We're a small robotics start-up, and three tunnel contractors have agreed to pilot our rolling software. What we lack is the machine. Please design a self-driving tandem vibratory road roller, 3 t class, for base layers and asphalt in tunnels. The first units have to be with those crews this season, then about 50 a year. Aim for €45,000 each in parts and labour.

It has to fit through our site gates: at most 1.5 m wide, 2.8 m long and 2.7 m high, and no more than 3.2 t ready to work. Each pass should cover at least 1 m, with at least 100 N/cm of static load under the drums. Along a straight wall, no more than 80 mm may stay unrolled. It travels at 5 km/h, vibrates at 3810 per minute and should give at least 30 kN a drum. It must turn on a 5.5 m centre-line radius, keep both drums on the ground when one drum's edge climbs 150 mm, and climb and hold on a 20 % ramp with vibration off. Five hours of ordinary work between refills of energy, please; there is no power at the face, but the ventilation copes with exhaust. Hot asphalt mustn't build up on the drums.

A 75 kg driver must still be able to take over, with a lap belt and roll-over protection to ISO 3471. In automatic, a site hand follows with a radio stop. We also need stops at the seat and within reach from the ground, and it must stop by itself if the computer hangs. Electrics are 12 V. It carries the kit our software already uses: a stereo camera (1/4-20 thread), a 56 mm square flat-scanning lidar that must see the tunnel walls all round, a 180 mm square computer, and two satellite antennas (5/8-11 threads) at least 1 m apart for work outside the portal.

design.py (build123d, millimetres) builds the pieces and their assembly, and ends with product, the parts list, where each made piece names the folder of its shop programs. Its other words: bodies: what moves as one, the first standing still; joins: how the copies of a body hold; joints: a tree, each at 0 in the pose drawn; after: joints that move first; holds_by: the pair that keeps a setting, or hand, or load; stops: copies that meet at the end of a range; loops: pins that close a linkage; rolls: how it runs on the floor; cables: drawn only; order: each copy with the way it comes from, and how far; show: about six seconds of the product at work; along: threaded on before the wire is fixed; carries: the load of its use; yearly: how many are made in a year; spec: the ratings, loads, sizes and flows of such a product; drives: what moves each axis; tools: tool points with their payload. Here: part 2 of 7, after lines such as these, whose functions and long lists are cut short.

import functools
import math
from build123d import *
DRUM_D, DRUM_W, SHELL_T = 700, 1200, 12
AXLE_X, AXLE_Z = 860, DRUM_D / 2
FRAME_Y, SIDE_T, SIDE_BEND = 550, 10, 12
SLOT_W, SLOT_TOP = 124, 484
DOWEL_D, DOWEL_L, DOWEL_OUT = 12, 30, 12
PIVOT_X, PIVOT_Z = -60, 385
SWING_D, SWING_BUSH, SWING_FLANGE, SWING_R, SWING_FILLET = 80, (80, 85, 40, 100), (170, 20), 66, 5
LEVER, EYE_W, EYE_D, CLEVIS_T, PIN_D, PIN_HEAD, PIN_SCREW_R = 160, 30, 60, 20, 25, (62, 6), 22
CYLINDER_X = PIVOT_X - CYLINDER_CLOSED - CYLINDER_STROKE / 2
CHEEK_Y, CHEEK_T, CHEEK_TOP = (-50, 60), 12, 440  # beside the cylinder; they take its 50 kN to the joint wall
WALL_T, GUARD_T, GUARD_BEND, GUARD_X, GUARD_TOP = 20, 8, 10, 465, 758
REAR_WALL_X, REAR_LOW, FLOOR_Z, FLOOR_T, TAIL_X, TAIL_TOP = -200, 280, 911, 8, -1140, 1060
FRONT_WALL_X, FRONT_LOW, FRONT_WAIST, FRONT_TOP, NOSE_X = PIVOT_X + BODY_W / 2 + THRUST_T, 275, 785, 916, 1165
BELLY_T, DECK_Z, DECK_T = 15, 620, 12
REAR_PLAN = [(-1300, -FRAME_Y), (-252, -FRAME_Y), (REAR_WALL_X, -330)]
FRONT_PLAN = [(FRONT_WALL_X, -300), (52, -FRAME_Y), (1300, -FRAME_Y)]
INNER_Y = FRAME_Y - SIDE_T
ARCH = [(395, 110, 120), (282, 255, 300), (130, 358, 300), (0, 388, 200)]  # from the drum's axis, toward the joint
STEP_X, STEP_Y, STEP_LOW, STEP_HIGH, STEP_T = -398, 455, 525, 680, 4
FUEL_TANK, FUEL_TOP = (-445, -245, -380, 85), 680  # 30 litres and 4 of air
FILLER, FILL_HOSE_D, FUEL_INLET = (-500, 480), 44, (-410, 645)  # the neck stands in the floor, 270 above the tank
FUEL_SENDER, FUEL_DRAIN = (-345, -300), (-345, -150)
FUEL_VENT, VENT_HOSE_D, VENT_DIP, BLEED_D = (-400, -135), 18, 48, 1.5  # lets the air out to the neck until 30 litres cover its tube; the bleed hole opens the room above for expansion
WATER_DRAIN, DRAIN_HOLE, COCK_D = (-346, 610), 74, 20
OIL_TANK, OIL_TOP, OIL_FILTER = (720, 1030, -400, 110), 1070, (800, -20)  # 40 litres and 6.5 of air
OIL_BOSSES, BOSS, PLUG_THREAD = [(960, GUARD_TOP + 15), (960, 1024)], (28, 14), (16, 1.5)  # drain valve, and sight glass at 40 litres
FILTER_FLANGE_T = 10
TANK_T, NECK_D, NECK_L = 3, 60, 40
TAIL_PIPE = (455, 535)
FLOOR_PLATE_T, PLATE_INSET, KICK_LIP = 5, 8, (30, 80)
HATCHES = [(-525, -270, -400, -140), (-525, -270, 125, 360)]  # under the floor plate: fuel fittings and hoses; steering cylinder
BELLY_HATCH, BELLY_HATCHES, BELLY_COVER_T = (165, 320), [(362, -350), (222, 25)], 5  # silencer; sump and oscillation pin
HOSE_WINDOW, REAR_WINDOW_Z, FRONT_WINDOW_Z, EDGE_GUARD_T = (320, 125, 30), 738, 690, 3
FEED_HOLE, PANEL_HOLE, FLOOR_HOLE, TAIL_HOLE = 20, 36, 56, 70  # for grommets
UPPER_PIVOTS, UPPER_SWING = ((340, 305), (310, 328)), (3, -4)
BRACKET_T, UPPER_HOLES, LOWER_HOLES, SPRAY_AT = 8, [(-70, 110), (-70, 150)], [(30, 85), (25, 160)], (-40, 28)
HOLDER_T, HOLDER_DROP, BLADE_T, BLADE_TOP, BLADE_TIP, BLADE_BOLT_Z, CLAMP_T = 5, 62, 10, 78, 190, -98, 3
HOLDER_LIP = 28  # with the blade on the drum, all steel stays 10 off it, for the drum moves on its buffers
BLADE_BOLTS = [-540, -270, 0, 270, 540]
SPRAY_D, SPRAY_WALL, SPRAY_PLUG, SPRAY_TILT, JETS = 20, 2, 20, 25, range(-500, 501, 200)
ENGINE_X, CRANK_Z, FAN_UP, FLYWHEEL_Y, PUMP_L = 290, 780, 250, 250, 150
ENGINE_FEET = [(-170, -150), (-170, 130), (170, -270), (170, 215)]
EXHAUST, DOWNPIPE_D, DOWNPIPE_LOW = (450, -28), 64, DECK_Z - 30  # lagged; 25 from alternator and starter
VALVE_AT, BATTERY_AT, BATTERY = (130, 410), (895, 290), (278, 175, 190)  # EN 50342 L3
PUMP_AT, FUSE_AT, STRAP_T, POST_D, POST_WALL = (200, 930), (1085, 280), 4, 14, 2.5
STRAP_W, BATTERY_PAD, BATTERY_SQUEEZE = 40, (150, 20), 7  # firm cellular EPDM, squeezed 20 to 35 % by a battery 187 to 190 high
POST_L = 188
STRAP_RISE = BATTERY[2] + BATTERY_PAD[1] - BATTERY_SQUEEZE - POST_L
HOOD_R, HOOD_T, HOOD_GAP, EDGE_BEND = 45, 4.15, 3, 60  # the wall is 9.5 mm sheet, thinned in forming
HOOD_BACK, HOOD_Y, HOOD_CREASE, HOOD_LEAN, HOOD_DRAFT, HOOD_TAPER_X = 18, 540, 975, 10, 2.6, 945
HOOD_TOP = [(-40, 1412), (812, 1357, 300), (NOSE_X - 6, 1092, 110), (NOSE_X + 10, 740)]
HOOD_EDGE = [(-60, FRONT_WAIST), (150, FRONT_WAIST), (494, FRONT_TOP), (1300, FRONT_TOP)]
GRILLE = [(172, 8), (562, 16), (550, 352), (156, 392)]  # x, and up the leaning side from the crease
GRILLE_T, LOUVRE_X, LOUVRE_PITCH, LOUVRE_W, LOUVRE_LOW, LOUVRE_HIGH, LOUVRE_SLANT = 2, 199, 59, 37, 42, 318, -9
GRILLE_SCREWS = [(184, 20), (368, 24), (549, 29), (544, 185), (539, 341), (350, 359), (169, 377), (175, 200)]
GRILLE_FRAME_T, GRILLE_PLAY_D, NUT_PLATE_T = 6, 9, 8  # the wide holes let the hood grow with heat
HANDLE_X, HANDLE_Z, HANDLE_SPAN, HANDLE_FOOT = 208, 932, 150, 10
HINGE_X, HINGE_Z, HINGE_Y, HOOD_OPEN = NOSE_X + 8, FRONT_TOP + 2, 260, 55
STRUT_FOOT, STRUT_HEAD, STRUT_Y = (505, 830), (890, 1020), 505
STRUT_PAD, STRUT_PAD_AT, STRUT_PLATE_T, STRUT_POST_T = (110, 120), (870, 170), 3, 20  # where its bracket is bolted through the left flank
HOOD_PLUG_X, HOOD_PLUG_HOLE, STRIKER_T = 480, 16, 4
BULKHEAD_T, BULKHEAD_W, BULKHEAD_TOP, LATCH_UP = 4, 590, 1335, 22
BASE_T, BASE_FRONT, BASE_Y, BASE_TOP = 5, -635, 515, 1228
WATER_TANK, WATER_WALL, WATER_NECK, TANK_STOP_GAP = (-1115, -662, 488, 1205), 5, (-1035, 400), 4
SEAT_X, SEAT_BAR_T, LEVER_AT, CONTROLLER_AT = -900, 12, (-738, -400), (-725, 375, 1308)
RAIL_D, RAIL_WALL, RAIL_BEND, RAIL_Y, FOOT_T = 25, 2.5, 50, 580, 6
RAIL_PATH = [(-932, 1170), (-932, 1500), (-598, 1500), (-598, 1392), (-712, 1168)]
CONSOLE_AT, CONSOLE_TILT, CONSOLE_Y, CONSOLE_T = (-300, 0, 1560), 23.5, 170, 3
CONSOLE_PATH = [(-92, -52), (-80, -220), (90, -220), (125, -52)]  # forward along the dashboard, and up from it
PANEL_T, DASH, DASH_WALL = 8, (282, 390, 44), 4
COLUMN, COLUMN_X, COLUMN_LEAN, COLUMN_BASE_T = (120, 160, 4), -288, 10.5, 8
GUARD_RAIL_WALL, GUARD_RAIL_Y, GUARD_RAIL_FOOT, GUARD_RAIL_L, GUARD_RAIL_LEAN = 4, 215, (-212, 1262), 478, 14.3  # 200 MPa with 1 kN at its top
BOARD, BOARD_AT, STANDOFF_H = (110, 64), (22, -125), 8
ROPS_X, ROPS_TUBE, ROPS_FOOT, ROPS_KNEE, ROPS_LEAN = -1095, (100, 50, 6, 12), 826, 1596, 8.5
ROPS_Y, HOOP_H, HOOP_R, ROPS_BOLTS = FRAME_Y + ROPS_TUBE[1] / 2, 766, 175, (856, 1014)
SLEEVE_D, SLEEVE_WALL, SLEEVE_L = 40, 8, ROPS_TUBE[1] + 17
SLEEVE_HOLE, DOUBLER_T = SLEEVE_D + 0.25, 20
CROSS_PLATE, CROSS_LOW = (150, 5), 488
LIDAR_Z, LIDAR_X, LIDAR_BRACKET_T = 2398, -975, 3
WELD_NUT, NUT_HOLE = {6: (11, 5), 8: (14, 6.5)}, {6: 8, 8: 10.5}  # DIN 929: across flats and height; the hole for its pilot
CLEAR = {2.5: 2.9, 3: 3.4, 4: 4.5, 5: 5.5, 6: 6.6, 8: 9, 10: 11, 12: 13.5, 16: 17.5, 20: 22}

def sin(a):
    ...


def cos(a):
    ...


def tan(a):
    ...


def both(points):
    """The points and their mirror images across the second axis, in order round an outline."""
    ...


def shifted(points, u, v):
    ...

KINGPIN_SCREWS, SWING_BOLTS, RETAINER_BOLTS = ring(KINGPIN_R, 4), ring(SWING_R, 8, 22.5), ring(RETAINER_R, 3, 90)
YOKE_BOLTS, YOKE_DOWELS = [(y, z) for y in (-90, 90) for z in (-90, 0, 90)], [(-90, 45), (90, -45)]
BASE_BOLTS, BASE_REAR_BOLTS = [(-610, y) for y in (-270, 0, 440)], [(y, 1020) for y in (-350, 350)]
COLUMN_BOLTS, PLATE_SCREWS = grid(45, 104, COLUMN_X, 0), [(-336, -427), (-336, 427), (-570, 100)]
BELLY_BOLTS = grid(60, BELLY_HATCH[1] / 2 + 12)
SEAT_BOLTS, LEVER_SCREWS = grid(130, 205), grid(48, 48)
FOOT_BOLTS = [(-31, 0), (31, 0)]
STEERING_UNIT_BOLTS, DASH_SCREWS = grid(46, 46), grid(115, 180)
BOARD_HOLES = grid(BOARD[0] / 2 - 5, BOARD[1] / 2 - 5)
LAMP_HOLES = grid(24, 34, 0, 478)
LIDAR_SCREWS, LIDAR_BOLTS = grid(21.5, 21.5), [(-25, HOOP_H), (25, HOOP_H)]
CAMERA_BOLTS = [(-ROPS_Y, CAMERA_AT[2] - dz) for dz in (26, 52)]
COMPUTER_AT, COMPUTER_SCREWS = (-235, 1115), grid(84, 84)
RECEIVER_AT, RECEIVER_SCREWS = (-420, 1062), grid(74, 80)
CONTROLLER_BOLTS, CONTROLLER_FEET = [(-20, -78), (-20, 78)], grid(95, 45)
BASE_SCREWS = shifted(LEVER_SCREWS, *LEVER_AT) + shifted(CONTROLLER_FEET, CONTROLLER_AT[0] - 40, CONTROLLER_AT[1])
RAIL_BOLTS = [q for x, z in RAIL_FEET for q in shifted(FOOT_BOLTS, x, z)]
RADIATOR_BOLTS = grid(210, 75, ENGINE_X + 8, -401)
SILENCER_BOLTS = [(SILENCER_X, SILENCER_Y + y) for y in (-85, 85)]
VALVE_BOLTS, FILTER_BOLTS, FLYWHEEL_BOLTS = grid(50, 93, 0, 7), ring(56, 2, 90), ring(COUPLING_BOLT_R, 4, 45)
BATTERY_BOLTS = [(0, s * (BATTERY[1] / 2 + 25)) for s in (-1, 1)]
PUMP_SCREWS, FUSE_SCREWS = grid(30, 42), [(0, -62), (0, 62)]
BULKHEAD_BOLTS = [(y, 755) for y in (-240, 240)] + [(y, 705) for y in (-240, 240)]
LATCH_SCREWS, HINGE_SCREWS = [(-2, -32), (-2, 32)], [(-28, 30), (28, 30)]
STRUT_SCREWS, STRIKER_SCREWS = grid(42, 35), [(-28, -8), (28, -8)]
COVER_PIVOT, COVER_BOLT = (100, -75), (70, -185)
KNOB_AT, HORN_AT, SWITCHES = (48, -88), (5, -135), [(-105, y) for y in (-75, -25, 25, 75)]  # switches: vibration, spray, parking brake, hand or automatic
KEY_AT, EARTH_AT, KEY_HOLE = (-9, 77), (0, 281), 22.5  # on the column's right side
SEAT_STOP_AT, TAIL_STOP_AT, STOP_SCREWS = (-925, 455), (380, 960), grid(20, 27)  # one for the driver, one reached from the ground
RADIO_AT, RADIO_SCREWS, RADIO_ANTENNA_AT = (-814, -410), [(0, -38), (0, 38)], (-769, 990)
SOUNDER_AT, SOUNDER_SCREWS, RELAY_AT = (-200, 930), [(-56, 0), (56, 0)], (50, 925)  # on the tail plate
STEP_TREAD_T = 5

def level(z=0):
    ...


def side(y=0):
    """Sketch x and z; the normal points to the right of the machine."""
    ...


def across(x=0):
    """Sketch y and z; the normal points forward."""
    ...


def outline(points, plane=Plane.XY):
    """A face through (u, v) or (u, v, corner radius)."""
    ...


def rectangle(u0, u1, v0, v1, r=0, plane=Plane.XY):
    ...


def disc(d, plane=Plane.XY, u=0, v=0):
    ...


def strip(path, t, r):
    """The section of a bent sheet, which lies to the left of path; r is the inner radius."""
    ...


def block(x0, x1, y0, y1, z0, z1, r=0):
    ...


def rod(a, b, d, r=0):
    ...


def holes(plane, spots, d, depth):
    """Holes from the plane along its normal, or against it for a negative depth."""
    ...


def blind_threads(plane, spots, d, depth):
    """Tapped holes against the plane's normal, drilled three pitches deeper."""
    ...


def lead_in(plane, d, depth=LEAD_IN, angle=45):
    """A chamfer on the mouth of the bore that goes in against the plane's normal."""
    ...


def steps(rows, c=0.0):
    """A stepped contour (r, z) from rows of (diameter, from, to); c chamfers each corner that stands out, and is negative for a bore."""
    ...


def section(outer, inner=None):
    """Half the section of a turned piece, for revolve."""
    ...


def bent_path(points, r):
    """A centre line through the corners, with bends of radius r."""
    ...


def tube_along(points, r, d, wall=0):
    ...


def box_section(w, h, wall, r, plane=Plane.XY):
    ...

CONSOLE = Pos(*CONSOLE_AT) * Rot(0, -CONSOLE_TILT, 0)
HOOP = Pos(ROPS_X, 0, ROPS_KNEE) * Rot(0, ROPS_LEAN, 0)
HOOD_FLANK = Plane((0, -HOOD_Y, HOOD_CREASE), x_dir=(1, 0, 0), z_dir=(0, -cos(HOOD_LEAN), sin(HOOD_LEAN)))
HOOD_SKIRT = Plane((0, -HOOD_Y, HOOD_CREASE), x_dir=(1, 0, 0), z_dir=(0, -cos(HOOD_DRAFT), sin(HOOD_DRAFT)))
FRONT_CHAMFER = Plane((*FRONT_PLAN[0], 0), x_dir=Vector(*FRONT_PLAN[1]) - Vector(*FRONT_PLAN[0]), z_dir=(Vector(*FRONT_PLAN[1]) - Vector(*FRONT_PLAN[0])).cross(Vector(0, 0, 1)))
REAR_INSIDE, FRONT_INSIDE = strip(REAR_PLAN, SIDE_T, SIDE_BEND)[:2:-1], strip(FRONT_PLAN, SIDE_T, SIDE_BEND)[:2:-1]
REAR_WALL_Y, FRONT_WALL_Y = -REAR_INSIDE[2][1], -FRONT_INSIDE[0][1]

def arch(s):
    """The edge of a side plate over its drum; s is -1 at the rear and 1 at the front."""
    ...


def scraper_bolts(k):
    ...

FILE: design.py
def hose_window(x):
    return rectangle(x - 56, x + 56, GUARD_TOP + 6, AXLE_Z + SLOT_TOP + 4, 15, side())


def make_rear_side_right():
    edge = [(0, REAR_LOW), (-GUARD_X, REAR_LOW, 15), *arch(-1), (-1198, AXLE_Z + ARCH[-1][1], 8), (-1152, 985, 40), (-1152, TAIL_TOP, 8), (-760, TAIL_TOP, 30), (-686, FLOOR_Z, 30), (0, FLOOR_Z)]
    with BuildPart() as p:
        extrude(outline(strip(REAR_PLAN, SIDE_T, SIDE_BEND)), TAIL_TOP)
        extrude(outline(edge, side()), FRAME_Y, mode=Mode.INTERSECT)
        extrude(hose_window(-AXLE_X), FRAME_Y, mode=Mode.SUBTRACT)
        extrude(outline(step_pocket(), level(STEP_LOW)), STEP_HIGH - STEP_LOW, mode=Mode.SUBTRACT)
        holes(side(-INNER_Y), [(ROPS_X, z) for z in ROPS_BOLTS], 20, SIDE_T)  # tapped together with the doubler
        holes(side(-INNER_Y), scraper_bolts(0), 10, SIDE_T)
    return p.part


def make_rear_side_left():
    with BuildPart() as p:
        add(mirror(make_rear_side_right(), Plane.XZ, mode=Mode.PRIVATE))
    return p.part


def on_rear_chamfer(y, inward=0.0):
    """The point of the rear frame's inner chamfer face at y, moved square to that face."""
    a, b = (Vector(*q[:2]) for q in REAR_INSIDE[1:])
    way = (b - a).normalized()
    at = a + way * ((y - a.Y) / way.Y) + Vector(-way.Y, way.X) * inward
    return at.X, at.Y


def step_pocket():
    return [(STEP_X, -FRAME_Y - 20), (REAR_WALL_X, -FRAME_Y - 20), on_rear_chamfer(-STEP_Y, -30), on_rear_chamfer(-STEP_Y), (STEP_X, -STEP_Y)]


def step_back():
    with BuildPart() as p:
        extrude(outline(strip([(STEP_X, -INNER_Y), (STEP_X, -STEP_Y), on_rear_chamfer(-STEP_Y)], STEP_T, STEP_T), level(STEP_LOW)), FLOOR_Z - FLOOR_T - STEP_LOW)
    return p.part


def make_step_back_right():
    with BuildPart() as p:
        add(step_back())
        holes(side(-STEP_Y), [WATER_DRAIN], DRAIN_HOLE, -STEP_T)
    return p.part


def make_step_back_left():
    with BuildPart() as p:
        add(mirror(step_back(), Plane.XZ, mode=Mode.PRIVATE))
    return p.part


def make_step_tread():
    lip = -FRAME_Y - 10
    teeth = [q for x in range(STEP_X + 10, -270, 28) for q in ((x, lip), (x + 14, lip), (x + 17, lip + 6), (x + 25, lip + 6))]
    front_teeth = [on_rear_chamfer(y + along, notch - SIDE_T - 10) for y in range(-530, -470, 28) for along, notch in ((0, 0), (3, 6), (11, 6), (14, 0))]
    with BuildPart() as p:
        extrude(outline([(STEP_X, -STEP_Y, STEP_T), (STEP_X, lip), *teeth[1:-2], (-245, lip, 15), *front_teeth, on_rear_chamfer(-STEP_Y, -SIDE_T - 10), on_rear_chamfer(-STEP_Y)]), STEP_TREAD_T / 2, both=True)
    return p.part


def rear_plan(x):
    """The room between the rear frame's sides, from x to the wall."""
    right = [(x, -INNER_Y), REAR_INSIDE[1], REAR_INSIDE[2][:2], (REAR_WALL_X - WALL_T, -REAR_WALL_Y)]
    return right + [(q[0], -q[1], *q[2:]) for q in reversed(right)]


def front_plan(x):
    right = [(FRONT_WALL_X + WALL_T, -FRONT_WALL_Y), FRONT_INSIDE[0][:2], FRONT_INSIDE[1], (x, -INNER_Y)]
    return right + [(q[0], -q[1], *q[2:]) for q in reversed(right)]


def joint_window(plane, z, grow=0):
    """For the hoses between the frames."""
    w, h, r = HOSE_WINDOW
    return rectangle(-w / 2 - grow, w / 2 + grow, z - h / 2 - grow, z + h / 2 + grow, r + grow, plane)


def make_rear_joint_wall():
    face = across(REAR_WALL_X)
    with BuildPart() as p:
        extrude(rectangle(-REAR_WALL_Y, REAR_WALL_Y, REAR_LOW, FLOOR_Z, plane=face), -WALL_T)
        extrude(joint_window(face, REAR_WINDOW_Z), -WALL_T, mode=Mode.SUBTRACT)
        extrude(rectangle(LEVER + CHEEK_Y[0], LEVER + CHEEK_Y[1], PIVOT_Z - 50, PIVOT_Z + 110, 20, face), -WALL_T, mode=Mode.SUBTRACT)  # steering cylinder
        holes(face, shifted(YOKE_BOLTS, 0, PIVOT_Z), 16, -WALL_T)
        holes(face, shifted(YOKE_DOWELS, 0, PIVOT_Z), DOWEL_D, -WALL_T)
    return p.part


def make_rear_belly():
    with BuildPart() as p:
        extrude(outline(rear_plan(-GUARD_X), level(REAR_LOW)), BELLY_T)
        holes(level(REAR_LOW), [(CYLINDER_X, LEVER)], 30, BELLY_T)  # lets rain out
        holes(level(REAR_LOW), [FUEL_DRAIN], PLUG_THREAD[0], BELLY_T)  # M16 x 1.5
    return p.part


def drum_guard(s, low, end):
    path = [(s * GUARD_X, low), (s * GUARD_X, 470), (s * 690, GUARD_TOP - GUARD_T), (end, GUARD_TOP - GUARD_T)]
    return outline(strip(path[::s], GUARD_T, GUARD_BEND), side())


SPRAY_FEED, TAIL_HOSES, AERIAL_HOLE = (AXLE_X + UPPER_PIVOTS[1][0] + SPRAY_AT[0], 0), (140, 815), (965, 890)


def make_rear_drum_guard():
    with BuildPart() as p:
        extrude(drum_guard(-1, REAR_LOW + BELLY_T, TAIL_X - SIDE_T), INNER_Y, both=True)
    return p.part


def make_tail_plate():
    with BuildPart() as p:
        extrude(rectangle(-INNER_Y, INNER_Y, GUARD_TOP, TAIL_TOP, plane=across(TAIL_X)), -SIDE_T)
        holes(across(TAIL_X), BASE_REAR_BOLTS, CLEAR[8], -SIDE_T)
        holes(across(TAIL_X), [*shifted(PUMP_SCREWS, *PUMP_AT), *shifted(SOUNDER_SCREWS, *SOUNDER_AT), RELAY_AT], 6, -SIDE_T)
        holes(across(TAIL_X), shifted(STOP_SCREWS, *TAIL_STOP_AT), 4, -SIDE_T)
        holes(across(TAIL_X), [TAIL_HOSES], TAIL_HOLE, -SIDE_T)
    return p.part


def make_rops_doubler():
    with BuildPart() as p:
        extrude(rectangle(-40, 40, -45, ROPS_BOLTS[1] - ROPS_BOLTS[0] + 36, 6), DOUBLER_T / 2, both=True)
        holes(level(-DOUBLER_T / 2), [(0, z - ROPS_BOLTS[0]) for z in ROPS_BOLTS], 20, DOUBLER_T)
    return p.part


WATER_OUTLET, FLOOR_CABLES = (-960, 200), [(-555, -130), (-555, 400)]


def make_floor():
    plan = rear_plan(TAIL_X)
    notch = [(TAIL_X, -INNER_Y + DOUBLER_T), (ROPS_X + 40, -INNER_Y + DOUBLER_T), (ROPS_X + 40, -INNER_Y)]
    with BuildPart() as p:
        extrude(outline([*notch, *plan[1:-1], *[(x, -y) for x, y in notch[::-1]]], level(FLOOR_Z)), -FLOOR_T)
        for hatch in HATCHES:
            extrude(rectangle(*hatch, 25, level(FLOOR_Z)), -FLOOR_T, mode=Mode.SUBTRACT)
        holes(level(FLOOR_Z), BASE_BOLTS + COLUMN_BOLTS + PLATE_SCREWS, 8, -FLOOR_T)
        holes(level(FLOOR_Z), [FILLER], NECK_D + 0.5, -FLOOR_T)
        holes(level(FLOOR_Z), [(COLUMN_X, 0)], 90, -FLOOR_T)
        holes(level(FLOOR_Z), [WATER_OUTLET, *FLOOR_CABLES], FLOOR_HOLE, -FLOOR_T)
    return p.part


COLUMN_BASE = (COLUMN_X - 78, COLUMN_X + 78, -120, 120)


def kick_lip(a, b, high_a, high_b):
    """The floor plate's edge from a to b, bent up; the plate lies to its left."""
    t, way = FLOOR_PLATE_T, (Vector(*b) - Vector(*a)).normalized()
    start, length = Vector(*a) + way * 3, (Vector(*b) - Vector(*a)).length - 6
    out = way.cross(Vector(0, 0, 1))
    with BuildPart(mode=Mode.PRIVATE) as p:
        extrude(outline([(0, 0), (2 * t, 0, 2 * t), (2 * t, KICK_LIP[1]), (t, KICK_LIP[1]), (t, t, t), (0, t)], Plane(start, x_dir=out, z_dir=-way)), -length)
        extrude(outline([(0, 0), (length, 0), (length, high_b, 8), (0, high_a, 8)], Plane(start, x_dir=way, z_dir=out)), 2 * t, mode=Mode.INTERSECT)
    return p.part


def make_floor_plate():
    rear, edge, (x0, _, _, y1), (low, high) = BASE_FRONT + 47, FRAME_Y - PLATE_INSET, COLUMN_BASE, KICK_LIP
    back = PLATE_INSET + 2 * FLOOR_PLATE_T - 2
    corner, knee, inner = (REAR_PLAN[1][0] - back, edge), (REAR_WALL_X - back, -REAR_PLAN[2][1]), (REAR_WALL_X - back, y1 + 3)
    left = [(x0 - 3, y1 + 3, 10), inner, knee, corner, (rear, edge, 6)]
    with BuildPart() as p:
        extrude(outline(left + [(q[0], -q[1], *q[2:]) for q in reversed(left)]), FLOOR_PLATE_T)
        for lip in (kick_lip(inner, knee, high, high), kick_lip(knee, corner, high, low)):
            add([lip, lip.mirror(Plane.XZ)])
        for x, y in FLOOR_CABLES:
            extrude(rectangle(rear - 50, x + 33, y - 33, y + 33, 33), FLOOR_PLATE_T, mode=Mode.SUBTRACT)
        holes(level(), [FILLER], NECK_D + 20, FLOOR_PLATE_T)
        holes(level(), PLATE_SCREWS, CLEAR[8], FLOOR_PLATE_T)
    return p.part


def tank_wrapper(x0, x1, y0, y1, low, top):
    return Solid.extrude(outline(strip([(y1, low), (y1, top), (y0, top), (y0, low)], TANK_T, TANK_T), across(x0 + TANK_T)), (x1 - x0 - 2 * TANK_T, 0, 0))


def tank_wall(y0, y1, low, top):
    return outline([(y0, low), (y1, low), (y1, top, 2 * TANK_T), (y0, top, 2 * TANK_T)], across())


FUEL_PORTS, OIL_PORTS, OIL_DRAIN = [(-400, -170), (-400, -205)], [(750, 812)], (AXLE_X - 10, 835)


def make_fuel_tank_wrapper():
    with BuildPart() as p:
        add(tank_wrapper(*FUEL_TANK, REAR_LOW + BELLY_T, FUEL_TOP))
        holes(level(FUEL_TOP), FUEL_PORTS, 12, -TANK_T)
        holes(level(FUEL_TOP), [FUEL_VENT], VENT_HOSE_D, -TANK_T)
        holes(level(FUEL_TOP), [FUEL_SENDER], 82, -TANK_T)  # also for cleaning
        holes(side(FUEL_TANK[3]), [FUEL_INLET], FILL_HOSE_D, TANK_T)
    return p.part


def make_fuel_tank_wall():
    with BuildPart() as p:
        extrude(tank_wall(*FUEL_TANK[2:], REAR_LOW + BELLY_T, FUEL_TOP), TANK_T)
    return p.part


def make_oil_tank_wrapper():
    with BuildPart() as p:
        add(tank_wrapper(*OIL_TANK, GUARD_TOP, OIL_TOP))
        holes(level(OIL_TOP), [OIL_FILTER], 82, -TANK_T)
        holes(side(OIL_TANK[3]), OIL_PORTS, 32, TANK_T)
        holes(side(OIL_TANK[2]), [OIL_DRAIN, *OIL_BOSSES], 18, -TANK_T)
    return p.part


def make_filter_flange():
    with BuildPart() as p:
        extrude(rectangle(-52, 52, -70, 70, 44), FILTER_FLANGE_T)
        holes(level(), [(0, 0)], 82, FILTER_FLANGE_T)
        holes(level(), FILTER_BOLTS, 6, FILTER_FLANGE_T)
    return p.part


def make_oil_tank_wall():
    with BuildPart() as p:
        extrude(tank_wall(*OIL_TANK[2:], GUARD_TOP, OIL_TOP), TANK_T)
    return p.part


def front_side(over_drum):
    edge = [(-60, FRONT_LOW), (GUARD_X, FRONT_LOW, 15), *over_drum, (1158, AXLE_Z + ARCH[-1][1], 8), (1188, FRONT_TOP, 8), (*HOOD_EDGE[2], EDGE_BEND), (*HOOD_EDGE[1], EDGE_BEND), HOOD_EDGE[0]]
    with BuildPart() as p:
        extrude(outline(strip(FRONT_PLAN, SIDE_T, SIDE_BEND)), FRONT_TOP)
        extrude(outline(edge, side()), FRAME_Y, mode=Mode.INTERSECT)
        extrude(hose_window(AXLE_X), FRAME_Y, mode=Mode.SUBTRACT)
        extrude(rectangle(120, 184, 400, 590, 32, FRONT_CHAMFER), -SIDE_T, mode=Mode.SUBTRACT)  # hand hole
        holes(side(-INNER_Y), scraper_bolts(1), 10, SIDE_T)
        holes(side(-INNER_Y), [AERIAL_HOLE], FEED_HOLE, SIDE_T)
    return p.part


def make_front_side_right():
    x, z = TAIL_PIPE
    with BuildPart() as p:
        add(front_side([(GUARD_X, z - 55, 10), (x - 40, z - 25, 30), (x - 34, z + 36, 35), (548, z + 36, 15), *arch(1)[2:]]))
    return p.part


def make_front_side_left():
    with BuildPart() as p:
        add(mirror(front_side(arch(1)), Plane.XZ, mode=Mode.PRIVATE))
        holes(side(FRAME_Y), [STRUT_FOOT], 18, SIDE_T)
    return p.part


def make_front_joint_wall():
    face = across(FRONT_WALL_X)
    with BuildPart() as p:
        extrude(rectangle(-FRONT_WALL_Y, FRONT_WALL_Y, FRONT_LOW, FRONT_WAIST, plane=face), WALL_T)
        extrude(joint_window(face, FRONT_WINDOW_Z), WALL_T, mode=Mode.SUBTRACT)
        holes(face, [(0, PIVOT_Z)], SWING_D, WALL_T)
        lead_in(across(FRONT_WALL_X + WALL_T).shift_origin((FRONT_WALL_X + WALL_T, 0, PIVOT_Z)), SWING_D, SWING_FILLET)
        holes(face, shifted(SWING_BOLTS, 0, PIVOT_Z), 16, WALL_T)
        holes(face, BULKHEAD_BOLTS, 10, WALL_T)
    return p.part


def make_front_belly():
    w, length = BELLY_HATCH
    with BuildPart() as p:
        extrude(outline(front_plan(GUARD_X), level(FRONT_LOW)), BELLY_T)
        for x, y in BELLY_HATCHES:
            extrude(rectangle(x - w / 2, x + w / 2, y - length / 2, y + length / 2, 20, level(FRONT_LOW)), BELLY_T, mode=Mode.SUBTRACT)
            holes(level(FRONT_LOW), shifted(BELLY_BOLTS, x, y), 8, BELLY_T)
    return p.part


def make_belly_cover():  # its slots let air and rain out
    u, v = BELLY_HATCH[0] / 2 + 12, BELLY_HATCH[1] / 2 + 24
    with BuildPart() as p:
        extrude(rectangle(-u, u, -v, v, 12), BELLY_COVER_T)
        with BuildSketch():
            with GridLocations(0, 40, 1, 7):
                SlotOverall(130, 10)
        extrude(amount=BELLY_COVER_T, mode=Mode.SUBTRACT)
        holes(level(), BELLY_BOLTS, CLEAR[8], BELLY_COVER_T)
    return p.part


def make_front_drum_guard():
    with BuildPart() as p:
        extrude(drum_guard(1, FRONT_LOW + BELLY_T, NOSE_X), INNER_Y, both=True)
        holes(level(GUARD_TOP), shifted(BATTERY_BOLTS, *BATTERY_AT), 8, -GUARD_T)
        holes(level(GUARD_TOP), shifted(FUSE_SCREWS, *FUSE_AT), 6, -GUARD_T)
        holes(level(GUARD_TOP), [SPRAY_FEED], FEED_HOLE, -GUARD_T)
    return p.part


def make_engine_deck():
    top = level(DECK_Z)
    with BuildPart() as p:
        extrude(outline(front_plan(540), top), -DECK_T)
        extrude(rectangle(ENGINE_X - 122, ENGINE_X + 122, -280, 270, 30, top), -DECK_T, mode=Mode.SUBTRACT)
        holes(top, shifted(ENGINE_FEET, ENGINE_X, 0), 12, -DECK_T)
        holes(top, RADIATOR_BOLTS + shifted(VALVE_BOLTS, *VALVE_AT), 8, -DECK_T)
        holes(top, SILENCER_BOLTS, CLEAR[10], -DECK_T)
        extrude(rectangle(ENGINE_X, EXHAUST[0] + 46, EXHAUST[1] - 46, EXHAUST[1] + 46, 30, top), -DECK_T, mode=Mode.SUBTRACT)
    return p.part


def make_nose_plate():
    with BuildPart() as p:
        extrude(rectangle(-INNER_Y, INNER_Y, GUARD_TOP, FRONT_TOP, plane=across(NOSE_X)), -WALL_T)
        holes(across(NOSE_X), [(s * HINGE_Y + u, HINGE_Z - v) for s in (-1, 1) for u, v in HINGE_SCREWS], 8, -WALL_T)
    return p.part


def make_nose_corner():
    with BuildPart() as p:
        extrude(outline([(0, 0), (-190, 0), (-190, 14), (0, 110)]), 3, both=True)
    return p.part


STRUT_SEAT, STRUT_POST_W = STRUT_Y - 5.4, 14


def make_strut_post():
    """Hooks round the gas spring's eye, whose screw is driven from outside."""
    w, back = STRUT_POST_W, STRUT_SEAT - STRUT_POST_W
    with BuildPart() as p:
        extrude(outline([(-24, INNER_Y), (-24 - 2 * w, INNER_Y), (-24 - w, back, 8), (14, back, 3), (14, STRUT_SEAT, 3), (-24, STRUT_SEAT, 8)]), STRUT_POST_T / 2, both=True)
        holes(side(STRUT_SEAT), [(0, 0)], 8, w)
    return p.part


def make_battery_stop():
    with BuildPart() as p:
        extrude(rectangle(-25, 25, 0, 30, plane=across()), 3, both=True)
    return p.part


def make_battery_post():
    with BuildPart() as p:
        extrude(disc(POST_D), POST_L)
        holes(level(), [(0, 0)], POST_D - 2 * POST_WALL, POST_L)
    return p.part


def make_battery_strap():
    half, roof = BATTERY_BOLTS[1][1] + 16, BATTERY_PAD[0] / 2 + 3
    with BuildPart() as p:
        extrude(outline(strip(both([(-half, 0), (-roof - STRAP_RISE, 0), (-roof, STRAP_RISE)]), STRAP_T, 1.5 * STRAP_T), across()), STRAP_W / 2, both=True)
        extrude(rectangle(-STRAP_W / 2, STRAP_W / 2, -half, half, 8), STRAP_RISE + STRAP_T, mode=Mode.INTERSECT)
        holes(level(), BATTERY_BOLTS, CLEAR[8], STRAP_T)
    return p.part


def make_battery_pad():
    """Origin under the strap; as squeezed, and 0.3 into the battery that it presses on."""
    length, t = BATTERY_PAD
    with BuildPart() as p:
        extrude(rectangle(-STRAP_W / 2, STRAP_W / 2, -length / 2, length / 2), BATTERY_SQUEEZE - t - 0.3)
    return p.part


# Scrapers: origin on the pivot, x away from the drum, the blade hanging along -z
def scraper_bracket(edge, slot, hole):
    with BuildPart() as p:
        extrude(outline(edge, side()), BRACKET_T / 2, both=True)
        extrude(rectangle(slot[0] - 16, slot[0] + 16, slot[1] - CLEAR[10] / 2, slot[1] + CLEAR[10] / 2, CLEAR[10] / 2, side()), BRACKET_T, both=True, mode=Mode.SUBTRACT)
        holes(side(BRACKET_T / 2), [hole], CLEAR[10], BRACKET_T)
        holes(side(BRACKET_T / 2), [(0, 0)], CLEAR[12], BRACKET_T)
    return p.part


def make_upper_scraper_bracket():
    with BuildPart() as p:
        add(scraper_bracket([(30, -18, 16), (-56, 168, 14), (-92, 168, 14), (-104, 85, 30), (-45, -18, 25)], *UPPER_HOLES))
        holes(side(BRACKET_T / 2), [SPRAY_AT], CLEAR[8], BRACKET_T)
    return p.part


def make_lower_scraper_bracket():
    return scraper_bracket([(-18, -38, 14), (88, 58, 20), (36, 182, 16), (4, 176, 14), (-2, 70, 60), (-22, 20, 20)], *LOWER_HOLES)


def make_scraper_arm():
    with BuildPart() as p:
        extrude(outline([(2 - HOLDER_LIP, -HOLDER_DROP), (-6, -HOLDER_DROP), (19, -12, 20), (19, 19, 18), (-19, 19, 18)], side()), BRACKET_T / 2, both=True)
        holes(side(BRACKET_T / 2), [(0, 0)], CLEAR[12], BRACKET_T)
    return p.part


def make_blade_holder():
    with BuildPart() as p:
        extrude(outline(strip([(HOLDER_T, -118), (HOLDER_T, -HOLDER_DROP), (-HOLDER_LIP, -HOLDER_DROP)], HOLDER_T, HOLDER_T), side()), DRUM_W / 2, both=True)
        holes(across(), [(y, BLADE_BOLT_Z) for y in BLADE_BOLTS], CLEAR[8], HOLDER_T)
    return p.part


BLADE = [(0, -BLADE_TOP), (0, -BLADE_TIP), (2, -BLADE_TIP), (BLADE_T, 30 - BLADE_TIP), (BLADE_T, -BLADE_TOP)]


def make_scraper_blade():  # cut from an extruded polyurethane profile
    with BuildPart() as p:
        extrude(outline(BLADE, side()), DRUM_W / 2, both=True)
        holes(across(), [(y, BLADE_BOLT_Z) for y in BLADE_BOLTS], CLEAR[8], BLADE_T)
    return p.part


def make_blade_clamp():
    with BuildPart() as p:
        extrude(rectangle(-DRUM_W / 2, DRUM_W / 2, BLADE_BOLT_Z - 18, BLADE_BOLT_Z + 18, 3, across()), CLAMP_T)
        holes(across(), [(y, BLADE_BOLT_Z) for y in BLADE_BOLTS], CLEAR[8], CLAMP_T)
    return p.part


SPRAY_HALF = FRAME_Y - SPRAY_PLUG


def make_spray_tube():
    with BuildPart() as p:
        add(rod((0, -SPRAY_HALF, 0), (0, SPRAY_HALF, 0), SPRAY_D))
        holes(side(SPRAY_HALF), [(0, 0)], SPRAY_D - 2 * SPRAY_WALL, 2 * SPRAY_HALF)
        holes(Plane(Rot(0, SPRAY_TILT, 0)), [(0, y) for y in JETS], 4, -SPRAY_D)
        holes(level(), [(0, 0)], 10, SPRAY_D)
    return p.part


PLUG = (steps([(SPRAY_D - 2 * SPRAY_WALL - 0.3, -8, 0), (SPRAY_D, 0, SPRAY_PLUG)], 0.5), None)
PLUG_TAP = 14


def make_spray_plug():
    with BuildPart() as p:
        revolve(section(*PLUG), Axis.Z)
        blind_threads(level(SPRAY_PLUG), [(0, 0)], 8, PLUG_TAP)
    return p.part


@functools.cache
def hood_core():
    """The hood's faces, each moved inward by the radius of its edges."""
    r = HOOD_R
    top = strip([q[:2] for q in HOOD_TOP[::-1]], r, 0)[len(HOOD_TOP):]
    top = [(x, z, q[2] - r if len(q) > 2 else 0) for (x, z, _), q in zip(top, HOOD_TOP)]
    core = Solid.extrude(outline([(top[0][0], 600), *top, (top[-1][0], 600)], side(600)), (0, -1200, 0))
    taper, corner = Vector(HOOD_Y - 455, -(NOSE_X - HOOD_TAPER_X), 0).normalized(), Vector(-215, -34, 0).normalized()
    faces = [((0, -HOOD_Y, HOOD_CREASE), Vector(0, -1, 0), HOOD_DRAFT), ((0, -HOOD_Y, HOOD_CREASE), Vector(0, -1, 0), HOOD_LEAN),
             ((HOOD_TAPER_X, -HOOD_Y, HOOD_CREASE), taper, HOOD_DRAFT), ((HOOD_TAPER_X, -HOOD_Y, HOOD_CREASE), taper, HOOD_LEAN), ((HOOD_BACK, -320, FRONT_WAIST), corner, HOOD_DRAFT)]
    faces += [((x, -y, z), Vector(n.X, -n.Y, 0), a) for (x, y, z), n, a in faces] + [((HOOD_BACK, 0, FRONT_WAIST), Vector(-1, 0, 0), HOOD_DRAFT)]
    for at, way, lean in faces:
        normal = way * cos(lean) + Vector(0, 0, sin(lean))
        core = core.split(Plane(Vector(at) - normal * r, z_dir=normal), Keep.BOTTOM)
    return core


@functools.cache
def hood_body(out):
    """The hood's outer shape, grown by out."""
    return offset(hood_core(), HOOD_R + out, kind=Kind.ARC, mode=Mode.PRIVATE).solid()

def hood_band(low, high):
    """All that lies between two heights above the frame's top edge."""
    edge = [(x, z, EDGE_BEND * (0 < i < 3)) for i, (x, z) in enumerate(HOOD_EDGE)]
    upper = [(x, z + high, r) for x, z, r in edge] if high else [(-60, 1600), (1300, 1600)]
    return Solid.extrude(outline([(x, z + low, r) for x, z, r in edge] + upper[::-1], side(700)), (0, -1400, 0))


def mirrored(plane):
    """The plane's place on the left of the machine; its first axis then points back."""
    o, n = plane.origin, plane.z_dir
    return Plane((o.X, -o.Y, o.Z), x_dir=-plane.x_dir, z_dir=(n.X, -n.Y, n.Z))


NOSE_LEAN = math.degrees(math.atan2(HOOD_TOP[3][0] - HOOD_TOP[2][0], HOOD_TOP[2][1] - HOOD_TOP[3][1]))
HOOD_NOSE = Plane((HOOD_TOP[3][0] - (HINGE_Z - HOOD_TOP[3][1]) * tan(NOSE_LEAN), 0, HINGE_Z), x_dir=(0, 1, 0), z_dir=(cos(NOSE_LEAN), 0, sin(NOSE_LEAN)))
HOOD_WINDOW = [(193, 36, 10), (538, 36, 10), (528, 324, 10), (184, 324, 10)]
WINDOW_CUT = [(u, HOOD_CREASE + v * cos(HOOD_LEAN), r) for u, v, r in HOOD_WINDOW]
HANDLE_HOLES = [(HANDLE_X + s * HANDLE_SPAN / 2, HANDLE_Z - HOOD_CREASE) for s in (-1, 1)]
HOOD_HINGE_HOLES = [(s * HINGE_Y + u, v) for s in (-1, 1) for u, v in HINGE_SCREWS]
LATCH_Z, LATCH_HOLE = BULKHEAD_TOP + LATCH_UP, 14
HOOD_REAR = Plane((HOOD_BACK + (LATCH_Z - FRONT_WAIST) * tan(HOOD_DRAFT), 0, LATCH_Z), x_dir=(0, -1, 0), z_dir=(-1, 0, 0))
HOOD_BACK_WALL = Plane(HOOD_REAR.origin, x_dir=(0, -1, 0), z_dir=(-cos(HOOD_DRAFT), 0, sin(HOOD_DRAFT)))
ROOF_WAY = (Vector(HOOD_TOP[1][0], 0, HOOD_TOP[1][1]) - Vector(HOOD_TOP[0][0], 0, HOOD_TOP[0][1])).normalized()
HOOD_ROOF = Plane(Vector(HOOD_TOP[0][0], 0, HOOD_TOP[0][1]) + ROOF_WAY * ((HOOD_PLUG_X - HOOD_TOP[0][0]) / ROOF_WAY.X), x_dir=ROOF_WAY, z_dir=ROOF_WAY.cross(Vector(0, 1, 0)))
STRUT_FLANK = Plane(Location(mirrored(HOOD_FLANK)) * Pos(-STRUT_PAD_AT[0], STRUT_PAD_AT[1]))


def make_hood():
    with BuildPart() as p:
        add(hood_body(0))
        add(hood_body(-HOOD_T), mode=Mode.SUBTRACT)
        add(hood_band(HOOD_GAP, None), mode=Mode.INTERSECT)
        extrude(outline(WINDOW_CUT, side()), FRAME_Y, both=True, mode=Mode.SUBTRACT)
        for s, flank, skirt in ((1, HOOD_FLANK, HOOD_SKIRT), (-1, mirrored(HOOD_FLANK), mirrored(HOOD_SKIRT))):
            holes(flank.offset(5), [(s * u, v) for u, v in GRILLE_SCREWS], GRILLE_PLAY_D, -20)
            holes(skirt.offset(5), [(s * u, v) for u, v in HANDLE_HOLES], CLEAR[6], -20)
        holes(HOOD_NOSE.offset(5), HOOD_HINGE_HOLES, CLEAR[8], -20)
        holes(HOOD_REAR.offset(10), [(0, 0)], LATCH_HOLE, -40)
        holes(HOOD_BACK_WALL.offset(5), STRIKER_SCREWS, CLEAR[6], -20)
        holes(STRUT_FLANK.offset(5), STRUT_SCREWS, CLEAR[8], -20)
        holes(HOOD_ROOF.offset(5), [(0, 0)], HOOD_PLUG_HOLE, -20)
    return p.part


def make_grille():
    with BuildPart() as p:
        extrude(outline([(u, v, 8) for u, v in GRILLE]), GRILLE_T / 2, both=True)
        for k in range(6):
            u = LOUVRE_X + k * LOUVRE_PITCH
            extrude(outline([(u, LOUVRE_LOW, 2), (u + LOUVRE_W, LOUVRE_LOW, 2), (u + LOUVRE_W + LOUVRE_SLANT, LOUVRE_HIGH, 2), (u + LOUVRE_SLANT, LOUVRE_HIGH, 2)]), GRILLE_T, both=True, mode=Mode.SUBTRACT)
        holes(level(-GRILLE_T / 2), GRILLE_SCREWS, CLEAR[6], GRILLE_T)
    return p.part


def make_grille_frame():  # nut plate behind the grille
    with BuildPart() as p:
        extrude(outline([(u, v, 8) for u, v in GRILLE]), GRILLE_FRAME_T / 2, both=True)
        extrude(outline(HOOD_WINDOW), GRILLE_FRAME_T, both=True, mode=Mode.SUBTRACT)
        holes(level(-GRILLE_FRAME_T / 2), GRILLE_SCREWS, 6, GRILLE_FRAME_T)
    return p.part


def make_hinge_nut_plate():
    with BuildPart() as p:
        extrude(rectangle(-60, 60, 10, 55, 6), -NUT_PLATE_T)
        holes(level(), HINGE_SCREWS, 8, -NUT_PLATE_T)
    return p.part


def make_strut_bracket():
    (w, up), (x, z), y, front = STRUT_PAD, STRUT_HEAD, STRUT_Y + 5 + NUT_PLATE_T, STRUT_PAD_AT[0] + STRUT_PAD[0] / 2
    knee = HOOD_CREASE + (HOOD_Y - HOOD_T / cos(HOOD_LEAN) - y) / tan(HOOD_LEAN)
    with BuildPart() as p:
        extrude(outline(strip([(y, z - 18), (y, knee), (y - up * sin(HOOD_LEAN), knee + up * cos(HOOD_LEAN))], NUT_PLATE_T, 10), across(STRUT_PAD_AT[0])), w / 2, both=True)
        extrude(outline([(x - 22, z - 18, 10), (x + 22, z - 18, 10), (front, z + 25), (front, knee + up), (front - w, knee + up), (front - w, z + 35)], side()), -FRAME_Y, mode=Mode.INTERSECT)
        holes(side(y), [STRUT_HEAD], 8, NUT_PLATE_T)
        holes(STRUT_FLANK.offset(-HOOD_T), STRUT_SCREWS, 8, -NUT_PLATE_T)
    return p.part


def make_strut_plate():
    with BuildPart() as p:
        extrude(rectangle(-STRUT_PAD[0] / 2, STRUT_PAD[0] / 2, -48, 48, 10), STRUT_PLATE_T)
        holes(level(), STRUT_SCREWS, CLEAR[8], STRUT_PLATE_T)
    return p.part


def make_latch_striker():
    with BuildPart() as p:
        extrude(rectangle(-40, 40, -20, 14, 6), STRIKER_T)
        holes(level(), [(0, 0)], LATCH_HOLE - 1, STRIKER_T)
        holes(level(), STRIKER_SCREWS, 6, STRIKER_T)
    return p.part


def make_bulkhead():
    half, x = BULKHEAD_W / 2, FRONT_WALL_X
    with BuildPart() as p:
        extrude(outline(strip([(x, 685), (x, BULKHEAD_TOP - BULKHEAD_T), (x + 36, BULKHEAD_TOP - BULKHEAD_T)], BULKHEAD_T, BULKHEAD_T), side()), half, both=True)
        extrude(rectangle(-175, 175, 600, 765, 30, across(x)), -BULKHEAD_T, mode=Mode.SUBTRACT)
        holes(across(x), BULKHEAD_BOLTS, CLEAR[10], -BULKHEAD_T)
        holes(level(BULKHEAD_TOP), shifted(LATCH_SCREWS, x + 20, 0), NUT_HOLE[6], -BULKHEAD_T)
    return p.part


# Driver's station
def make_seat_base():
    top, front = level(BASE_TOP), across(BASE_FRONT)
    with BuildPart() as p:
        path = [(BASE_FRONT + 45, FLOOR_Z + BASE_T), (BASE_FRONT, FLOOR_Z + BASE_T), (BASE_FRONT, BASE_TOP), (TAIL_X, BASE_TOP), (TAIL_X, FLOOR_Z)]
        extrude(outline(strip(path, BASE_T, BASE_T), side()), BASE_Y - BASE_T, both=True)
        holes(level(FLOOR_Z), BASE_BOLTS, CLEAR[8], BASE_T)
        holes(across(TAIL_X), BASE_REAR_BOLTS, NUT_HOLE[8], BASE_T)
        holes(top, shifted(SEAT_BOLTS, SEAT_X, 0), CLEAR[8], -BASE_T)
        holes(top, shifted(STOP_SCREWS, *SEAT_STOP_AT) + shifted(RADIO_SCREWS, *RADIO_AT), 4, -BASE_T)
        holes(top, BASE_SCREWS, NUT_HOLE[6], -BASE_T)
        holes(top, [WATER_NECK], 84, -BASE_T)
        holes(front, shifted(COMPUTER_SCREWS, *COMPUTER_AT) + shifted(RECEIVER_SCREWS, *RECEIVER_AT), 4, -BASE_T)
    return p.part


def make_seat_base_end():
    with BuildPart() as p:
        extrude(outline([(TAIL_X, FLOOR_Z), (BASE_FRONT, FLOOR_Z), (BASE_FRONT, BASE_TOP, 2 * BASE_T), (TAIL_X, BASE_TOP, 2 * BASE_T)], side()), BASE_T)
        holes(side(), RAIL_BOLTS, NUT_HOLE[8], BASE_T)
    return p.part


WATER_NECK_D, WATER_NECK_TOP, WATER_FILL_D, WATER_OUT_D, WATER_RIBS = 72, BASE_TOP + 24, 50, 20, (-300, -100, 100, 300)


def water_body(inset):
    x0, x1, y, top = WATER_TANK
    r, roof = WATER_NECK_D / 2 - inset, top - inset
    with BuildPart() as p:
        add(block(x0 + inset, x1 - inset, inset - y, y - inset, FLOOR_Z + inset, roof, 35 - inset))
        add([rod((x0, v, z), (x1, v, z), 120 + 2 * inset) for v in WATER_RIBS for z in (FLOOR_Z - 52, top + 52)], mode=Mode.SUBTRACT)
        neck = outline([(0, roof - 5), (r + 6 + inset, roof - 5), (r + 6 + inset, roof), (r, roof, 5 + inset), (r, WATER_NECK_TOP - inset, 8 - inset), (0, WATER_NECK_TOP - inset)], Plane.XZ)
        add(Pos(*WATER_NECK) * Solid.revolve(neck, 360, Axis.Z))
    return p.part


def make_water_tank():  # 120 litres
    with BuildPart() as p:
        add(water_body(0))
        add(water_body(WATER_WALL), mode=Mode.SUBTRACT)
        holes(level(WATER_NECK_TOP), [WATER_NECK], WATER_FILL_D, -2 * WATER_WALL)
        holes(level(FLOOR_Z), [WATER_OUTLET], WATER_OUT_D, 2 * WATER_WALL)
    return p.part


def rail_points(s):
    (xa, za), (xb, zb), y = RAIL_PATH[0], RAIL_PATH[-1], s * (BASE_Y + FOOT_T)
    return [(xa, y, za), *[(x, s * RAIL_Y, z) for x, z in RAIL_PATH], (xb, y, zb)]


def make_handrail_right():
    with BuildPart() as p:
        add(tube_along(rail_points(-1), RAIL_BEND, RAIL_D, RAIL_WALL))
    return p.part


def make_handrail_left():
    with BuildPart() as p:
        add(mirror(make_handrail_right(), Plane.XZ, mode=Mode.PRIVATE))
    return p.part


def make_rail_foot():
    with BuildPart() as p:
        extrude(rectangle(-46, 46, -20, 20, 20), FOOT_T)
        holes(level(), FOOT_BOLTS, CLEAR[8], FOOT_T)
        holes(level(), [(0, 0)], 7, FOOT_T)
    return p.part


def make_controller_bracket():
    rise = CONTROLLER_AT[2] - BASE_TOP
    with BuildPart() as p:
        extrude(outline(strip([(-112, 0), (-72, 0), (-72, rise - 3), (72, rise - 3), (72, 0), (112, 0)], 3, 3), side()), 92, both=True)
        holes(level(), CONTROLLER_FEET, CLEAR[6], 3)
        holes(level(rise), shifted(CONTROLLER_BOLTS, 40, 0), NUT_HOLE[6], -3)
    return p.part


def make_column_base():
    with BuildPart() as p:
        extrude(rectangle(*COLUMN_BASE, 8), COLUMN_BASE_T)
        holes(level(), COLUMN_BOLTS, CLEAR[8], COLUMN_BASE_T)
        holes(level(), [(COLUMN_X, 0)], 90, COLUMN_BASE_T)
    return p.part


COLUMN_FOOT = Pos(COLUMN_X, 0, FLOOR_Z + COLUMN_BASE_T) * Rot(0, COLUMN_LEAN, 0)
CONSOLE_UNDER = Plane(COLUMN_FOOT.inverse() * CONSOLE * Pos(0, 0, CONSOLE_PATH[1][1]))
COLUMN_L = CONSOLE_UNDER.origin.dot(CONSOLE_UNDER.z_dir) / CONSOLE_UNDER.z_dir.Z


def make_steering_column():
    with BuildPart() as p:
        extrude(box_section(*COLUMN, 8, level(-50)), COLUMN_L + 150, dir=(0, 0, 1))
        split(bisect_by=Plane(Rot(0, -COLUMN_LEAN, 0)), keep=Keep.TOP)
        split(bisect_by=CONSOLE_UNDER, keep=Keep.BOTTOM)
        holes(side(-COLUMN[1] / 2), [KEY_AT], KEY_HOLE, -COLUMN[2])
        holes(side(-COLUMN[1] / 2), [EARTH_AT], 6, -COLUMN[2])
    return p.part


def under_panel(top, low):
    """The end of a slanted wall whose square-cut edge touches the panel with its inner corner."""
    way = (Vector(*low) - Vector(*top)).normalized()
    return tuple(Vector(*top) + way * (CONSOLE_T * abs(way.X / way.Y)))[:2]


def make_console_wrapper():
    with BuildPart() as p:
        extrude(outline(strip([under_panel(*CONSOLE_PATH[:2]), *CONSOLE_PATH[1:3], under_panel(*CONSOLE_PATH[:1:-1])], CONSOLE_T, CONSOLE_T), side()), CONSOLE_Y - CONSOLE_T, both=True)
        extrude(rectangle(-45, 50, -60, 60, 15, level(CONSOLE_PATH[1][1])), CONSOLE_T, mode=Mode.SUBTRACT)
    return p.part


def make_console_end_left():
    with BuildPart() as p:
        extrude(outline([(u, w, 2 * CONSOLE_T * (0 < i < 3)) for i, (u, w) in enumerate(CONSOLE_PATH)], side()), CONSOLE_T)
        holes(side(), [COVER_PIVOT, COVER_BOLT], NUT_HOLE[6], CONSOLE_T)
    return p.part


def make_console_end_right():
    with BuildPart() as p:
        add(make_console_end_left())
        holes(side(), [KNOB_AT, HORN_AT], 22.3, CONSOLE_T)
    return p.part


PANEL_TOP = CONSOLE_PATH[0][1] + PANEL_T
PANEL_CABLES = [(-62, -124), (98, -134), (92, 0), (-62, 124)]


def make_console_panel():
    top = level(PANEL_TOP)
    with BuildPart() as p:
        extrude(rectangle(-DASH[0] / 2, DASH[0] / 2, -DASH[1] / 2, DASH[1] / 2, 12, top), -PANEL_T)
        holes(top, [(0, 0)], 94, -PANEL_T)
        holes(top, STEERING_UNIT_BOLTS, 8, -PANEL_T)
        holes(top, DASH_SCREWS, 6, -PANEL_T)
        holes(top, shifted(BOARD_HOLES, *BOARD_AT), 3, -PANEL_T)
        holes(top, PANEL_CABLES, PANEL_HOLE, -PANEL_T)
    return p.part


DISPLAY_AT, DISPLAY_D = (92, 0), 52


def make_dashboard():
    (length, width, high), t = DASH, DASH_WALL
    with BuildPart() as p:
        extrude(rectangle(-length / 2, length / 2, -width / 2, width / 2, 12), -high)
        fillet(p.edges().group_by(Axis.Z)[-1], 5)
        extrude(rectangle(t - length / 2, length / 2 - t, t - width / 2, width / 2 - t, 12 - t, level(-t)), t - high, mode=Mode.SUBTRACT)
        add([rod((u, v, -t), (u, v, -high), 15) for u, v in DASH_SCREWS])
        holes(level(), DASH_SCREWS, CLEAR[6], -high)
        holes(level(), [(0, 0)], 48, -t)
        holes(level(), SWITCHES, 22.4, -t)
        holes(level(), [DISPLAY_AT], DISPLAY_D + 0.5, -t)
        for s in (-1, 1):
            for u in (-95, -50, -5):  # finger grips
                extrude(rectangle(u - 17, u + 17, -30, -16, 7, side(s * width / 2)), 1.2, both=True, mode=Mode.SUBTRACT)
            extrude(rectangle(40, 125, -24, -21, 1.4, side(s * width / 2)), 1.2, both=True, mode=Mode.SUBTRACT)
    return p.part


def make_vandal_cover():  # screwed on as it hangs in front of the console; it does not swing over the dashboard
    y, front = CONSOLE_Y + 2, 186
    with BuildPart() as p:
        extrude(outline(strip([(40, -y), (front, -y), (front, y), (40, y)], 2, 2), level(-260)), 220)
        extrude(outline([(front + 5, -54), (84, -54, 12), (84, -100, 10), (126, -120, 20), (112, -165, 15), (54, -168, 12), (54, -200, 12), (112, -243, 15), (170, -215, 10), (front + 5, -215)], side()), y, both=True, mode=Mode.INTERSECT)
        holes(side(y), [COVER_PIVOT, COVER_BOLT], CLEAR[6], 2 * y)
        extrude(rectangle(138, 152, -205, -165, 7, side()), y, both=True, mode=Mode.SUBTRACT)
    return p.part


def guard_rail_points():
    (x, z), y = GUARD_RAIL_FOOT, GUARD_RAIL_Y
    top = (x + GUARD_RAIL_L * sin(GUARD_RAIL_LEAN), z + GUARD_RAIL_L * cos(GUARD_RAIL_LEAN))
    return [(x, -COLUMN[1] / 2, z), (x, -y, z), (top[0], -y, top[1]), (top[0], y, top[1]), (x, y, z), (x, COLUMN[1] / 2, z)]


def make_console_rail():
    with BuildPart() as p:
        add(tube_along(guard_rail_points(), RAIL_BEND, RAIL_D, GUARD_RAIL_WALL))
    return p.part


def make_stop_relay_board():
    with BuildPart() as p:
        extrude(rectangle(-BOARD[0] / 2, BOARD[0] / 2, -BOARD[1] / 2, BOARD[1] / 2), 1.6)
        holes(level(), BOARD_HOLES, 3.2, 1.6)
    return p.part


# Roll bar, sensor brackets and masts
def rops_leg():
    with BuildPart() as p:
        extrude(box_section(*ROPS_TUBE, level(ROPS_FOOT)), ROPS_KNEE + 20 - ROPS_FOOT, dir=(0, 0, 1))
        split(bisect_by=Plane(Pos(0, 0, ROPS_KNEE) * Rot(0, ROPS_LEAN, 0)), keep=Keep.BOTTOM)
        holes(side(ROPS_TUBE[1] / 2), [(0, z) for z in ROPS_BOLTS], SLEEVE_HOLE, ROPS_TUBE[1])
    return p.part


def make_rops_leg_left():
    return rops_leg()


def make_rops_leg_right():
    with BuildPart() as p:
        add(rops_leg())
        holes(across(-ROPS_TUBE[0] / 2), shifted(CAMERA_BOLTS, ROPS_Y, 0), 6, ROPS_TUBE[2])
    return p.part


def make_crush_sleeve():
    with BuildPart() as p:
        extrude(disc(SLEEVE_D), SLEEVE_L)
        holes(level(), [(0, 0)], SLEEVE_D - 2 * SLEEVE_WALL, SLEEVE_L)
    return p.part


HOOP_POINTS = [(0, -ROPS_Y, 0), (0, -ROPS_Y, HOOP_H), (0, ROPS_Y, HOOP_H), (0, ROPS_Y, 0)]


def make_rops_hoop():
    w, h, wall, _ = ROPS_TUBE
    with BuildPart() as p:
        sweep(box_section(*ROPS_TUBE, Plane(HOOP_POINTS[0])), bent_path(HOOP_POINTS, HOOP_R))
        for s in (-1, 1):
            holes(side(s * (ROPS_Y + h / 2)), LAMP_HOLES, 6, s * wall)
        holes(across(-w / 2), LIDAR_BOLTS, 6, wall)
    return p.part


def make_cross_plate():
    high, t = CROSS_PLATE
    x = ROPS_TUBE[0] / 2 - 17
    with BuildPart() as p:
        extrude(outline(strip([(x - 32, CROSS_LOW), (x, CROSS_LOW), (x, CROSS_LOW + high)], t, t), side()), FRAME_Y, both=True)
        extrude(rectangle(-FRAME_Y, FRAME_Y, 0, HOOP_H - ROPS_TUBE[1] / 2, HOOP_R - ROPS_TUBE[1] / 2, across()), x + t, mode=Mode.INTERSECT)
    return p.part


def make_lidar_bracket():
    t = LIDAR_BRACKET_T
    low = (HOOP * Pos(-ROPS_TUBE[0] / 2, 0, HOOP_H - 16)).position
    with BuildPart() as p:
        extrude(outline(strip([(low.X, low.Z), (low.X + (LIDAR_Z - t - low.Z) * tan(ROPS_LEAN), LIDAR_Z - t), (LIDAR_X + 36, LIDAR_Z - t)], t, t), side()), 40, both=True)
        holes(Plane(HOOP * Location(across(-ROPS_TUBE[0] / 2))), LIDAR_BOLTS, CLEAR[6], -t)
        holes(level(LIDAR_Z), shifted(LIDAR_SCREWS, LIDAR_X, 0), CLEAR[2.5], -t)
    return p.part
